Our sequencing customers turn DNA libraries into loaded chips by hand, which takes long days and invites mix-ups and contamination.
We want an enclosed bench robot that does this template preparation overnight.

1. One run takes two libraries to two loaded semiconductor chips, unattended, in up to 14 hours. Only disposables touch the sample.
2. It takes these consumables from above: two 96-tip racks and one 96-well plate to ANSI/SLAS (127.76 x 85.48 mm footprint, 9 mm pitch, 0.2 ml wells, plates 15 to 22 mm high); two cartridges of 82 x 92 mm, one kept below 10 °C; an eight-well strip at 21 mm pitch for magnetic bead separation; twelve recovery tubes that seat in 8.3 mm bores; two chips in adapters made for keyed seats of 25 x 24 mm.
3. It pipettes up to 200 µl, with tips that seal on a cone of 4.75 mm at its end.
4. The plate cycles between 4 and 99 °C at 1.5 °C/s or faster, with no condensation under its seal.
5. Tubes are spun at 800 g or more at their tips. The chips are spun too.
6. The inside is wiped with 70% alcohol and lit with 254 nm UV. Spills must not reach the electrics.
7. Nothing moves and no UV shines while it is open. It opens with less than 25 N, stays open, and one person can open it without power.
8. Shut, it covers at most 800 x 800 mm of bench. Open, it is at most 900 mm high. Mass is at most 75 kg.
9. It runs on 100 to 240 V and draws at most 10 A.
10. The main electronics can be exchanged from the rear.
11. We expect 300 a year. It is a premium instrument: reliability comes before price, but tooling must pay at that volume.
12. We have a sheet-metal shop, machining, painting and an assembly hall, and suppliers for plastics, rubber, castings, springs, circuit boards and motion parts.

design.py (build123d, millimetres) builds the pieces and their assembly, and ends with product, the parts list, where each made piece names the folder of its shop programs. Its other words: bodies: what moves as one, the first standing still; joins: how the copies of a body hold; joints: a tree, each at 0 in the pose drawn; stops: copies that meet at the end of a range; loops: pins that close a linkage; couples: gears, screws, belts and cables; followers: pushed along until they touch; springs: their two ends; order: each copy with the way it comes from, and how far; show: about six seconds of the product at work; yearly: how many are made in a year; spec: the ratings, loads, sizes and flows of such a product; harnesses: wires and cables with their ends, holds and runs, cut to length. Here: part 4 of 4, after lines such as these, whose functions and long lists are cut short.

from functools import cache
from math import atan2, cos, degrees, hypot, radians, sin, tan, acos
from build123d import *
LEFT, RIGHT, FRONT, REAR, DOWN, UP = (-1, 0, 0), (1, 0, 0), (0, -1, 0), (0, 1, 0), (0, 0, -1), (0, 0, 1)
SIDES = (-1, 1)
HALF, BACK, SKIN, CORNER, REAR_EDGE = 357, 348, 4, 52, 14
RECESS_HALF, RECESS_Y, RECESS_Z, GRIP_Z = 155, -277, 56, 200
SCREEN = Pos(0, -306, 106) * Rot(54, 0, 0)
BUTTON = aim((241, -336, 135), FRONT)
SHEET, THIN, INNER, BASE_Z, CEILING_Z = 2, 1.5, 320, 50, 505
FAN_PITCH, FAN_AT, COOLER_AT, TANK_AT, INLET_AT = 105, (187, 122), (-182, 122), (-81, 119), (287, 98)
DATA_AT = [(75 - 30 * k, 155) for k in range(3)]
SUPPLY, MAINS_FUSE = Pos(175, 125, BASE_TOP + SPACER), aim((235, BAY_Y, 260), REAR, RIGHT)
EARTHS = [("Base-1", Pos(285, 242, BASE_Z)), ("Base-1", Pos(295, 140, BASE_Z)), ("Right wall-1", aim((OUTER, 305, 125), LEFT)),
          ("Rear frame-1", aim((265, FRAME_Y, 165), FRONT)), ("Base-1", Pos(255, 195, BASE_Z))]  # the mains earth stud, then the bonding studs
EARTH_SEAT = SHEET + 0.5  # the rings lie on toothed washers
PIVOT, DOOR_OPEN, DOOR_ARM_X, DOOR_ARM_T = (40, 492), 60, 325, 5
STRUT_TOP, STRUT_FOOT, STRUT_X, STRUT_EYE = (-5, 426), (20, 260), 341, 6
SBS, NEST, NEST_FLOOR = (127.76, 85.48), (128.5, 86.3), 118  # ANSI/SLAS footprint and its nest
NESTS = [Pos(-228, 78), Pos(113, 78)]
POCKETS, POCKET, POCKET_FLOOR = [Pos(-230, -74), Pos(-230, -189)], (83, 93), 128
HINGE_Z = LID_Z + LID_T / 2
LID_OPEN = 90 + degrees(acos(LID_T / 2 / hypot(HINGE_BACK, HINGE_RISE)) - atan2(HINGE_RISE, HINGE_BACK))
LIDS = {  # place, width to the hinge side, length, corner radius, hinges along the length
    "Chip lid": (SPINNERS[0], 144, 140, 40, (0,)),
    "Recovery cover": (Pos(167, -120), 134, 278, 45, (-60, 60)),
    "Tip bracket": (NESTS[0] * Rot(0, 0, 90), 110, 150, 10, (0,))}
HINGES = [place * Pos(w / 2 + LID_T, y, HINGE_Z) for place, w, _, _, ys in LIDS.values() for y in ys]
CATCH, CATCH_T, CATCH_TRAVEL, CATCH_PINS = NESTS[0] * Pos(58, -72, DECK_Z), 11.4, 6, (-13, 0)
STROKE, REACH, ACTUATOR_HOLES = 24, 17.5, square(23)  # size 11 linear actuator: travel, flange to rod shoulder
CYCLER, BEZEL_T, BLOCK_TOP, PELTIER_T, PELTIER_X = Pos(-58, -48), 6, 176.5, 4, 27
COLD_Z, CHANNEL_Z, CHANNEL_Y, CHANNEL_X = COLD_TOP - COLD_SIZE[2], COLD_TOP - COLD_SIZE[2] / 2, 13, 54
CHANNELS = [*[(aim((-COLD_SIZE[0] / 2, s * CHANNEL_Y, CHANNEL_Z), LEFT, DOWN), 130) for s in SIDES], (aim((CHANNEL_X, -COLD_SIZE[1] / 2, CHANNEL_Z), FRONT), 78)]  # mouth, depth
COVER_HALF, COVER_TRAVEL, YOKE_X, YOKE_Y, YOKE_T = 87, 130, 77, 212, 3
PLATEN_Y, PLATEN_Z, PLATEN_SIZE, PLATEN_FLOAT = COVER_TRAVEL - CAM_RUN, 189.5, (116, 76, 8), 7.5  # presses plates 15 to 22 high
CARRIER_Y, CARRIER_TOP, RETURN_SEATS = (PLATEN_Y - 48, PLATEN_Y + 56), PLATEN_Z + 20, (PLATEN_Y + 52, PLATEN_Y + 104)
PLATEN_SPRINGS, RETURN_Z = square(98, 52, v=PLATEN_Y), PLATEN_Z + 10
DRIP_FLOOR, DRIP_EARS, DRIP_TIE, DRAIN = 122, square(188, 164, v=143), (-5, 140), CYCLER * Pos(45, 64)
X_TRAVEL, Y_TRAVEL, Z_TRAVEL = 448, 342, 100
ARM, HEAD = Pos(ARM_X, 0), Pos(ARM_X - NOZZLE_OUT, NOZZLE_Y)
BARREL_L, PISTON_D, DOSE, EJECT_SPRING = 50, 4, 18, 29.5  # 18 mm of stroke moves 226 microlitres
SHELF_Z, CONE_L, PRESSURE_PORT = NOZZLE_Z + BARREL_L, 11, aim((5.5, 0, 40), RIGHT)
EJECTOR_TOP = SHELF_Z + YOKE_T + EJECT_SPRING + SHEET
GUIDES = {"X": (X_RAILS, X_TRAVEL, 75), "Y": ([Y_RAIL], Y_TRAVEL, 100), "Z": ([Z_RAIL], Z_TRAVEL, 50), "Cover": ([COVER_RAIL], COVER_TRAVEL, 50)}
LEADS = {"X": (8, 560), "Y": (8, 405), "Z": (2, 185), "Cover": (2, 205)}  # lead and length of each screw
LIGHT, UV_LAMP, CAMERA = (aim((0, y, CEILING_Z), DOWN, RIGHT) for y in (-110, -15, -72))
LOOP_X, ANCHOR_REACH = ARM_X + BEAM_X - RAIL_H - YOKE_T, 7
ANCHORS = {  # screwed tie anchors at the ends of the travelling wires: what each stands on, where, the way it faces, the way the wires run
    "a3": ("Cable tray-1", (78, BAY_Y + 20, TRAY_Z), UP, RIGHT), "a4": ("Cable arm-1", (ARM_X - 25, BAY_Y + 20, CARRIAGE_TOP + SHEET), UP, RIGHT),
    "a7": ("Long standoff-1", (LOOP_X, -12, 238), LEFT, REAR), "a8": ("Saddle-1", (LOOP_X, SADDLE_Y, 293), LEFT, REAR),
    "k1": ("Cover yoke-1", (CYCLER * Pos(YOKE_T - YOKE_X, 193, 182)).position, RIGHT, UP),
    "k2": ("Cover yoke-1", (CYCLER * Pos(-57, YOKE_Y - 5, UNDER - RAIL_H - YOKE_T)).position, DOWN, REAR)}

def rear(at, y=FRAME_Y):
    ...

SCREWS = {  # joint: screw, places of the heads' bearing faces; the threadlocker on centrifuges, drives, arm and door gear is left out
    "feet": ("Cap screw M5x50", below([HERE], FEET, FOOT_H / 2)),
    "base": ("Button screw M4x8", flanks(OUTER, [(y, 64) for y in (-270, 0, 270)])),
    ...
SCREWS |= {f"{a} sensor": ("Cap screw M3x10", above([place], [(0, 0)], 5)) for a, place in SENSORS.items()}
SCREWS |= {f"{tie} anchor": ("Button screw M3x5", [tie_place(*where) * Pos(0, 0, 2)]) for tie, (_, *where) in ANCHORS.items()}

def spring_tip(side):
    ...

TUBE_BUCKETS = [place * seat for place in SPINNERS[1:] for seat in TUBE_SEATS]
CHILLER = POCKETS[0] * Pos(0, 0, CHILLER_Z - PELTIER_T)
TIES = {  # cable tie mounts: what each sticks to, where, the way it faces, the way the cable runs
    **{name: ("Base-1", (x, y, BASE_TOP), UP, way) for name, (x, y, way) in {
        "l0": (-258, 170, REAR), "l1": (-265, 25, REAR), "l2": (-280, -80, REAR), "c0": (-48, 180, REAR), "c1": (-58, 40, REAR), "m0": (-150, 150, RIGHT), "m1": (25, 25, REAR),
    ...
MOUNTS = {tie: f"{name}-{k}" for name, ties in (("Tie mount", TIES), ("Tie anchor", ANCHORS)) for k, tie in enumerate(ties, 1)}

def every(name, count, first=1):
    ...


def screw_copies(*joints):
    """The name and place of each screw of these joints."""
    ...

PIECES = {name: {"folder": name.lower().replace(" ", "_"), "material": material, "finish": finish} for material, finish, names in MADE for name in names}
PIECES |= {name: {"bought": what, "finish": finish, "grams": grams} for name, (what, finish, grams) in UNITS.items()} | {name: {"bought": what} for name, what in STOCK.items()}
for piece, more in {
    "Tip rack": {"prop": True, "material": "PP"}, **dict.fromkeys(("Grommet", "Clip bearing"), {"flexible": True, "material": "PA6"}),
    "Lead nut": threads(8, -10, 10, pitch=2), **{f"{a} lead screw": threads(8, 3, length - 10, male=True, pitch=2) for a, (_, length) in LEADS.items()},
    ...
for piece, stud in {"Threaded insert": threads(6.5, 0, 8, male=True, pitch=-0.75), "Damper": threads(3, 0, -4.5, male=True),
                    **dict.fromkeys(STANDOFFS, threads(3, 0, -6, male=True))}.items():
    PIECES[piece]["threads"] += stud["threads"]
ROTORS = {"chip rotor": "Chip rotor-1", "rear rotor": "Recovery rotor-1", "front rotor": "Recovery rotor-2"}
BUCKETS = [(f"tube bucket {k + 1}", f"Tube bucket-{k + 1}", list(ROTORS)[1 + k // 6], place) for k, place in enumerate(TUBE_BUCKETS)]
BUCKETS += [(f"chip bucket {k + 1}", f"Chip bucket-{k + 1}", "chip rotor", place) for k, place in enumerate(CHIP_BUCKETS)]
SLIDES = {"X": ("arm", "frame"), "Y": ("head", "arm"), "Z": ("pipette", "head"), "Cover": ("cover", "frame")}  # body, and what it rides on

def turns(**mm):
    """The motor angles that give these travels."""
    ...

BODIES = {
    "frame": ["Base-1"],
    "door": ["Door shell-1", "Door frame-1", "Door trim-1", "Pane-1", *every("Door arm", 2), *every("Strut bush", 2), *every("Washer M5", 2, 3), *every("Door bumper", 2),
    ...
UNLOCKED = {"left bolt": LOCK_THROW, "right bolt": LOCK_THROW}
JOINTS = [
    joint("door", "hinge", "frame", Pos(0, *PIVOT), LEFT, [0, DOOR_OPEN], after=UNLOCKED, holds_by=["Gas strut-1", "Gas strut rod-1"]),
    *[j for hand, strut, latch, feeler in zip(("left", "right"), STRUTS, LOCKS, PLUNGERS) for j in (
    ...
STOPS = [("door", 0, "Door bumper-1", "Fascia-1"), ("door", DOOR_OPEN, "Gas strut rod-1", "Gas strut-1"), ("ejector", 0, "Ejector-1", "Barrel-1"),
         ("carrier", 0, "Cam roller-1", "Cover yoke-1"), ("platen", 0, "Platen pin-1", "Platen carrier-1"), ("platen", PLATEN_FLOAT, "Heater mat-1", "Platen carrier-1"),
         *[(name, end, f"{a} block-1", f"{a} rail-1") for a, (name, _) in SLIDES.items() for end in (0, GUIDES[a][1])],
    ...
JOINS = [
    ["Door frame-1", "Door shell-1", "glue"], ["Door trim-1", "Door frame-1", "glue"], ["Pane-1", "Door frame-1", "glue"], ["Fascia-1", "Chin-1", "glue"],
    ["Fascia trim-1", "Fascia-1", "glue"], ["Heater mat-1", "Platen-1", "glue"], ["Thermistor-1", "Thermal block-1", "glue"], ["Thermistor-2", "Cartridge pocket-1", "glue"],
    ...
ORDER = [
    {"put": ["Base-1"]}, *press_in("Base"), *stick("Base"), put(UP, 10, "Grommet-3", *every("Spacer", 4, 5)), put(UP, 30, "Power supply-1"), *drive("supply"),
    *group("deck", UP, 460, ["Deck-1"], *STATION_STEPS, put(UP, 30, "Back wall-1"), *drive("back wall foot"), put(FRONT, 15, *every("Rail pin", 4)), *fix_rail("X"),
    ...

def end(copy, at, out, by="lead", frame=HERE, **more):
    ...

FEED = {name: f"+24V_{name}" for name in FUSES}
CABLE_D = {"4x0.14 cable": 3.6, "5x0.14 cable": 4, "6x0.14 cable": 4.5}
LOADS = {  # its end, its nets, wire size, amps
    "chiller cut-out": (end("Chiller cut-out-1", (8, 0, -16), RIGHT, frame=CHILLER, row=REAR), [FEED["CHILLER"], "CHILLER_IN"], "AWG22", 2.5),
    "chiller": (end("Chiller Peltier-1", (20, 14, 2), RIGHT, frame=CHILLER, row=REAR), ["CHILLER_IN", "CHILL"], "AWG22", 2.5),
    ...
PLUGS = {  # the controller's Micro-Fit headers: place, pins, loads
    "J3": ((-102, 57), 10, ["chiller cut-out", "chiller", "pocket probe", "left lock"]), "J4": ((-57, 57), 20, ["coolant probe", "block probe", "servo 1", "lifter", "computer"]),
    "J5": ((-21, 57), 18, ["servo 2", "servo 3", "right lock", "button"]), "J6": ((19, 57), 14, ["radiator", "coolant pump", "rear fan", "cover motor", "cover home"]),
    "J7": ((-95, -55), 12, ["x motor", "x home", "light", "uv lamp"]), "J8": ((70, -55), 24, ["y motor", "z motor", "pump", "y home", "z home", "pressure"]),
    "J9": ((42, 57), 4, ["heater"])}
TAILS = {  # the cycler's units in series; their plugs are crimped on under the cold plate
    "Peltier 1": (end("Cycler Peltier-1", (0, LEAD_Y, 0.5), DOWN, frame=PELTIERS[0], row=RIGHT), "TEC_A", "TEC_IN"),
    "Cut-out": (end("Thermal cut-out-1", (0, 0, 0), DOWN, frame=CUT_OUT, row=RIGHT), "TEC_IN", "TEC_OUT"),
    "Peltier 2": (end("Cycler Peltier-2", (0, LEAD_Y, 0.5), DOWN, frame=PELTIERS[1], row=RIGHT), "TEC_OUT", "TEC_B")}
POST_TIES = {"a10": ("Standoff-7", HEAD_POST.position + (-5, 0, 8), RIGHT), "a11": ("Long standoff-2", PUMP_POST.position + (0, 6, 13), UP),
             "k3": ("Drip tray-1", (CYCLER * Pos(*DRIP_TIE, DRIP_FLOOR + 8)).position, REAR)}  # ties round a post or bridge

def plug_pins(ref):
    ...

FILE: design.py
def hold(tie):
    if tie in POST_TIES:
        return dict(zip(("tie", "at", "along"), POST_TIES[tie]))
    _, point, out, way = (TIES | ANCHORS)[tie]
    return {"tie": MOUNTS[tie], "at": list(Vector(point) + Vector(out) * 7.5 + Vector(way) * ANCHOR_REACH * (tie in ANCHORS)), "along": way}


def harness(name, after, ends, *routes, **conductors):
    """Each route names ends and ties in turn, with the free lengths and the points that the fitter leads it through."""
    ties = {stop for route in routes for stop in (route["via"] if isinstance(route, dict) else route) if isinstance(stop, str)} - set(ends)
    return {"name": name, "after": after, "ends": ends, "holds": {tie: hold(tie) for tie in sorted(ties)}, "runs": list(routes), **conductors}


def header(ref):
    """The crimped leads go into the Micro-Fit housings after they are threaded."""
    return {ref: {"board": "Controller-1", "ref": ref, "fitted_in_place": ref in PLUGS}}


def loom(name, ref, after, *routes, ends=(), cables=()):
    """Fixed motors, locks and controls take jacketed multicore cable; what travels takes fine loose wires."""
    wires, cores = [], {}
    for pin, (load, k, net) in enumerate(plug_pins(ref), 1):
        _, _, size, amps = LOADS[load]
        colour = "red" if net in FEED.values() else "black" if net == "GND" else ("blue", "white", "yellow", "grey", "orange")[k - 1]
        if size in CABLE_D:
            cores.setdefault(load, []).append([net, str(pin), str(k), colour, amps])
        else:
            wires.append([net, f"{ref}.{pin}", f"{load}.{k}", f"{size} {colour}", amps])
    multicore = [{"kind": LOADS[load][2], "d": CABLE_D[LOADS[load][2]], "from": ref, "to": load, "cores": cores[load]} for load in cores]
    return harness(name, after, header(ref) | {load: LOADS[load][0] for load in PLUGS[ref][2]} | dict(ends), *routes, wires=wires, cables=[*multicore, *cables])


def inline(tail, out, **more):
    return {"by": "Mega-Fit 2", "at": [*TAILS[tail][0]["at"][:2], COLD_Z - 22], "out": out, "row": RIGHT, **more}


def covered(cover, *route):
    return {"via": route, "cover": cover}


def earth(k, out):
    place = EARTHS[k - 1][1] * Pos(0, 0, EARTH_SEAT)
    return end(f"Earth stud-{k}", place.position, out, "ring M4", row=list(place.z_axis.direction))


def port(x, by):
    return end("Touchscreen computer-1", (x, 15, -26), DOWN, by, SCREEN, row=RIGHT)


def hose(name, a, b, *route):
    return harness(name, "@rear", {"a": a, "b": b}, ["a", *route, "b"], cables=[{"kind": "PU hose 6x4", "d": 6, "from": "a", "to": "b"}])


def barb(copy, at, x, z, depth):
    return end(copy, (x, -z, -depth), DOWN, "fitting", rear(at))


def elbow_mouth(k):
    return end(f"Hose elbow-{k}", (18, 0, 11), RIGHT, "fitting", CYCLER * CHANNELS[k - 1][0])


HARNESSES = [
    harness("Mains", "@rear", {"inlet": end("Mains inlet-1", (0, 0, -40), DOWN, "spade 6.3", rear(INLET_AT), row=RIGHT, pitch=9),
                               "supply": end("Power supply-1", (35, 107.5, 23), REAR, "ferrule", SUPPLY, row=RIGHT, pitch=9.5),
                               "fuse": end("Mains fuse-1", (0, 22, 10), REAR, "spade 4.8", MAINS_FUSE, row=RIGHT, pitch=9), "stud": earth(1, REAR), "bond": earth(5, REAR)},
            ["inlet", 80, "p1", 65, "supply"], ["stud", 80, "p1"], ["bond", 75, "p1"], ["p1", 145, "p2", 50, "fuse"],
            wires=[["L", "inlet.1", "fuse.1", "1 mm2 brown", 7], ["L_FUSED", "fuse.2", "supply.1", "1 mm2 brown", 7], ["N", "inlet.3", "supply.2", "1 mm2 blue", 7],
                   ["PE", "inlet.2", "stud.1", "1 mm2 green-yellow"], ["PE", "bond.1", "supply.3", "1 mm2 green-yellow"]]),
    harness("Bonding", "@rear", {"base": earth(2, REAR), "wall": earth(3, FRONT), "frame": earth(4, RIGHT),
                                 "deck": end(*screw_copies("deck earth"), (0, 0, -1), REAR, "ring M4", SCREWS["deck earth"][1][0], row=REAR)},
            ["base", 95, "e1", 88, "wall"], ["wall", 130, (295, 275, 140), (305, 330, 165), "frame"], ["e1", 90, "deck"],
            wires=[["PE", f"{a}.1", f"{b}.1", "1 mm2 green-yellow"] for a, b in (("base", "deck"), ("base", "wall"), ("wall", "frame"))]),
    harness("24 V", "@deck", header("J1") | {"supply": end("Power supply-1", (-35, 107.5, 23), REAR, "ferrule", SUPPLY, row=RIGHT, pitch=9.5)},
            ["supply", 130, "w1", 145, "v1", 88, "J1"], wires=[["VIN", "supply.1", "J1.1", "AWG10 red", 22], ["GND", "supply.2", "J1.2", "AWG10 black", 22]]),
    harness("Cycler", "@deck", header("J2") | {name: inline(name, DOWN, mates=f"{name} leads.plug") for name in TAILS},
            covered("ties", "J2", 80, "w2", 175, "c0", 145, "c1"), ["c1", 100, "Peltier 1"], ["c1", 100, "Peltier 2"], ["c1", 165, "Cut-out"],
            wires=[["TEC_A", "J2.1", "Peltier 1.1", "AWG16 silicone red", 10], ["TEC_IN", "Peltier 1.2", "Cut-out.1", "AWG16 silicone white", 10],
                   ["TEC_OUT", "Cut-out.2", "Peltier 2.1", "AWG16 silicone white", 10], ["TEC_B", "Peltier 2.2", "J2.2", "AWG16 silicone black", 10]]),
    *[harness(f"{name} leads", "@deck", {"unit": unit, "plug": inline(name, UP, mates=f"Cycler.{name}", fitted_in_place=True)}, ["unit", 25, "plug"],
              wires=[[net, f"unit.{k}", f"plug.{k}", f"AWG16 silicone {colour}", 10] for k, net, colour in zip((1, 2), nets, ("red", "black"))])
      for name, (unit, *nets) in TAILS.items()],
    loom("Left", "J3", "@left wall", covered("ties", "J3", 115, "w3", 175, "l0", 150, "l1"), ["l1", 110, "l2", 165, (-300, -140, 108), (-326, -140, 110), "left lock"],
         ["l1", 145, (-200, -58, 105), "chiller"], ["l1", 150, (-205, -68, 92), "chiller cut-out"], ["l1", 100, "pocket probe"]),
    loom("Middle", "J4", "@deck", covered("ties", "J4", 118, "w4", 205, "m0", 245, "m1", 130, "m2"), ["m1", 125, "coolant probe"], ["m1", 185, (-58, -48, 125), "block probe"],
         ["m2", 235, "computer"], ["m2", 120, "servo 1"], ["m2", 80, "lifter"]),
    loom("Right", "J5", "@right wall", covered("ties", "J5", 115, "w5", 165, "r0", 300, "r1", 140, "r2", 115, "r3"), ["r3", 180, (300, -140, 108), (326, -140, 110), "right lock"],
         ["r1", 125, "servo 2"], ["r2", 120, "servo 3"], ["r3", 250, "button"]),
    loom("Rear", "J6", "@deck", covered("ties", "J6", 115, "w6", 155, "b1"), ["b1", 155, "b2", 120, "rear fan"], ["b1", 118, "radiator"], ["b1", 115, "coolant pump"],
         ["b1", 125, "cover motor"], ["b1", 135, (-83, 215, 150), "cover home"]),
    loom("Heater", "J9", "@deck", covered("ties", "J9", 115, "w9", 170, "n0", 150, "n1", 220, (-105, -3, 100), (-100, 8, 140), "k3"),
         ["k3", 165, (-63, 160, 129), (-89, 198, 133), (-115, 180, 140), "k2", 70, (-118, 148, 142), (-125, 143, 160), "k1", 90, (-120, 145, 203), (-83, 130, 200), "heater"]),
    loom("Arm", "J8", "@deck", covered("ties", "J8", 115, "a1", 105, "a2", 130, (140, 272, 410), "a3"),
         covered("braid", "a3", 390, (-190, 275, 427), (-224, 275, 461), "a4", 135, (-160, 255, 496), (-167, 218, 494), "a5", 90, "a6", 190, (-155, 205, 245), "a6b", 152, "a7"),
         covered("braid", "a7", 285, (-166, -50, 265), (-166, 0, 294), "a8"), ["a6", 110, (-170, 206, 282), "y motor"], ["a6", 100, (-150, 208, 294), "y home"],
         ["a8", 89, (-185, 166, 310), "a8b", 37, "a9", 85, (-185, 120, 415), "a10", 130, (-228, 102, 440), (-245, 100, 462), "a11", 35, "pump"], ["a10", 38, "z motor"],
         ["a10", 26, "z home"], ["a11", 120, (-246.5, 107.5, 400), (-246.5, 107.5, 323), "pressure"]),
    loom("Chamber", "J7", "@ceiling", covered("ties", "J7", 130, "s1", 180, "s3", 145, (-295, 268, 492), "s4", 98, "s4b", 93, "s5"), ["s5", 175, (-285, -60, 497), "light"],
         ["s5", 60, "uv lamp"], ["s1", 180, (-296, 258, 198), "x motor"], ["s1", 215, (-292, 258, 204), (-280, 238, 215), "x home"],
         ["s5", 360, (-280, -60, 495), "camera"], ["s1", 225, "s2", 210, "f1", 310, "f2", 220, "f3", 110, "usb"],
         ends={"camera": end("Camera-1", (-15, 0, 9), LEFT, "micro USB", CAMERA, row=REAR), "usb": port(-50, "USB-A")},
         cables=[{"kind": "USB cable", "d": 3.5, "from": "camera", "to": "usb", "amps": 0.2}]),
    harness("Data", "@rear", {f"socket {k}": end(copy, (0, 0, -30), DOWN, by, rear(DATA_AT[k]), row=RIGHT) for k, (copy, by) in
                              enumerate((("Network socket-1", "RJ45"), ("USB socket-1", "USB-A"), ("USB socket-2", "USB-A")))}
            | {f"port {k}": port(52 - 23 * k, "USB-A" if k else "RJ45") for k in range(3)},
            ["d1", 310, "d2"], *[[f"socket {k}", 190 + 8 * k, "d1"] for k in range(3)], *[["d2", 165 + 13 * k, f"port {k}"] for k in range(3)],
            cables=[{"kind": "USB cable" if k else "Cat6", "d": 4, "from": f"socket {k}", "to": f"port {k}"} for k in range(3)]),

    hose("Cool hose", end("Water block-1", (-10, 20, -9), REAR, "fitting", CHILLER), barb("Coolant pump-1", TANK_AT, -8, 0, 48), 175, "h2", 255),
    hose("Link hose", end("Water block-1", (10, -20, -9), FRONT, "fitting", CHILLER), elbow_mouth(1), 165),
    hose("Warm hose", elbow_mouth(2), barb("Radiator-1", COOLER_AT, -56, -44, 54), 235, "h1", 175),
    hose("Return hose", barb("Radiator-1", COOLER_AT, 56, 40, 54), barb("Coolant pump-1", TANK_AT, 10, 25, 48), 95),
    hose("Drain hose", end("Drip tray-1", (0, 0, DRIP_FLOOR - 5), DOWN, "fitting", DRAIN), {"by": "open", "at": (DRAIN * Pos(0, 0, 25)).position, "out": UP}, 92)]


def act(name, moves, grip, at, by, *curve):
    return {"act": name, "joint": moves, "from": curve[0][0], "to": curve[-1][0], "grip": grip, "at": list(at.position), "hold": "Base-1", "by": by, "curve": curve, "source": "worked"}


def load(name, mate, hold, at, *curve):
    return {"act": name, "mate": mate, "at": list(at.position), "hold": hold, "curve": curve, "source": "worked"}


def spring(copy, frame, *ends):
    return {"copy": copy, **{key: [name, (frame * Pos(at)).position] for key, (name, at) in zip(("from", "to"), ends)}}


def lid_grip(name):
    place, w, *_ = LIDS[name]
    return place * Pos(-w / 2, 0, HINGE_Z)


def lift(name, newtons):
    return act(f"lift the {name.lower()}", name.lower(), f"{name}-1", lid_grip(name), [], (0, newtons), (90, 0), (LID_OPEN, -0.3 * newtons))


DOOR_GRIP, GAS = Pos(0, -305, GRIP_Z), every("Gas strut", 2) + every("Gas strut rod", 2)
SPEC = {
    "size": [2 * HALF, 700, 560], "grams": 68000, "volts": 230, "watts": 600, "rpm": 4000, "rcf": 900, "range_c": [4, 105], "meets": ["water", "ethanol"],
    "wetted": ["Tip rack-1"], "hot": {"Heater mat-1": 105},
    "mates": [["Tip nest-2", "SBS nest"], ["Thermal block-1", "pitch 9"], ["Thermal block-1", "tube 0.2 hole"], ["Barrel-1", "tip cone 200"]],
    "work": [{"drive": f"{a} screw", "by": "motor", "out": SLIDES[a][0], "travel": GUIDES[a][1], "newtons": newtons, "rated": 200} for a, newtons in zip(SLIDES, (15, 10, 30, 110))],
    "loads": [{"on": "Barrel-1", "newtons": 25, "way": UP}, {"on": "Thermal block-1", "newtons": 120, "way": DOWN}],
    "acts": [
        act("key press", "button", "Power button-1", BUTTON * Pos(0, 0, 4), ["Power switch-1"], (0, 1), (1, 3), (1.5, 3.5)),
        act("door open", "door", "Door frame-1", DOOR_GRIP, GAS, (0, 7), (10, 4), (30, 0), (DOOR_OPEN, -4)),
        act("slide the tip catch", "tip catch", "Tip catch-1", CATCH * Pos(0, 10, 11), [[washer, "Tip catch-1"] for washer in every("Wave washer", 2)], (0, 3), (CATCH_TRAVEL, 3)),
        load("plate in nest", "SBS plate", "Tip nest-2", NESTS[1] * Pos(0, 0, NEST_FLOOR), (0, 0.5), (50, 1)),
        act("press the tip bracket down", "tip bracket", "Tip bracket-1", lid_grip("Tip bracket"), ["Bracket spring-1"], (LID_OPEN, 0.15), (60, 0.1), (0, 0.2)),
        load("seat the PCR plate", "SBS plate", "Thermal block-1", CYCLER * Pos(0, 0, BLOCK_TOP), (0, 0.2), (10, 2)),
        load("load a reagent cartridge", "cartridge 82 x 92", "Cartridge pocket-1", POCKETS[0] * Pos(0, 0, POCKET_FLOOR), (0, 0), (27, 0), (29, 25), (31, 8), (33, 8)),
        lift("Recovery cover", 1.1), load("tube from hole", "tube 0.5", "Tube bucket-1", TUBE_BUCKETS[0], (0, 0.1), (26, 0.02)), lift("Chip lid", 0.5),
        act("door shut", "door", "Door frame-1", DOOR_GRIP, GAS, (DOOR_OPEN, 10), (30, 7), (10, 3), (0, 3))]}
product = {
    "name": "Sequencing template preparation robot", "yearly": 300, "pieces": PIECES, "bodies": BODIES, "joins": JOINS, "joints": JOINTS, "order": ORDER,
    "harnesses": HARNESSES, "spec": SPEC,
    "stops": [{"joint": name, "at": value, "between": pair} for name, value, *pair in STOPS],
    "loops": [{"between": [f"{hand} strut", "door"], "at": [s * STRUT_X, *STRUT_TOP], "axis": RIGHT} for hand, s in zip(("left", "right"), SIDES)],
    "couples": [{"follows": name, "drive": f"{a} screw", "ratio": LEADS[a][0] / 360, "starts": LEADS[a][0] // 2, "between": [f"Lead nut-{k}", f"{a} lead screw-1"]}
                for k, (a, (name, _)) in enumerate(SLIDES.items(), 1)],
    "followers": [{"joint": "ejector", "between": ["Ejector-1", "Piston-1"], "toward": -1}, {"joint": "carrier", "between": ["Platen carrier-1", "Post sleeve-1"], "toward": -1},
                  *[{"joint": f"{hand.lower()} plunger", "between": [f"{hand} lock plunger-1", f"Door arm-{k}"], "toward": 1} for k, hand in enumerate(("Left", "Right"), 1)]],
    "springs": [spring("Ejector spring-1", HEAD, ("pipette", (0, 0, SHELF_Z + YOKE_T)), ("ejector", (0, 0, EJECTOR_TOP - SHEET))),
                spring("Return spring-1", CYCLER, ("cover", (0, RETURN_SEATS[1], RETURN_Z)), ("carrier", (0, RETURN_SEATS[0], RETURN_Z))),
                *[spring(f"Platen spring-{k}", CYCLER, ("carrier", (*at, CARRIER_TOP - 3)), ("platen", (*at, PLATEN_Z + 2))) for k, at in enumerate(PLATEN_SPRINGS, 1)],
                spring("Bracket spring-1", HINGES[-1], ("frame", spring_tip(1)), ("tip bracket", spring_tip(-1)))],
    "show": [{"light": True, "seconds": 0.2}, {"move": UNLOCKED, "seconds": 0.2}, {"move": {"door": DOOR_OPEN}, "seconds": 1.2}, {"move": {"door": 0}, "seconds": 1.2},
             {"move": dict.fromkeys(UNLOCKED, 0), "seconds": 0.2},
             {"move": turns(X=342.5, Y=265) | {"piston": DOSE, "magnets": STROKE}, "seconds": 1.2}, {"move": turns(Z=80), "seconds": 0.5}, {"move": {"piston": 0}, "seconds": 0.3},
             {"move": turns(Z=0), "seconds": 0.5},
             {"move": turns(X=X_TRAVEL, Y=0, Cover=COVER_TRAVEL) | dict.fromkeys(ROTORS, 1080) | {name: 90 for name, *_ in BUCKETS}, "seconds": 1.5}],
}
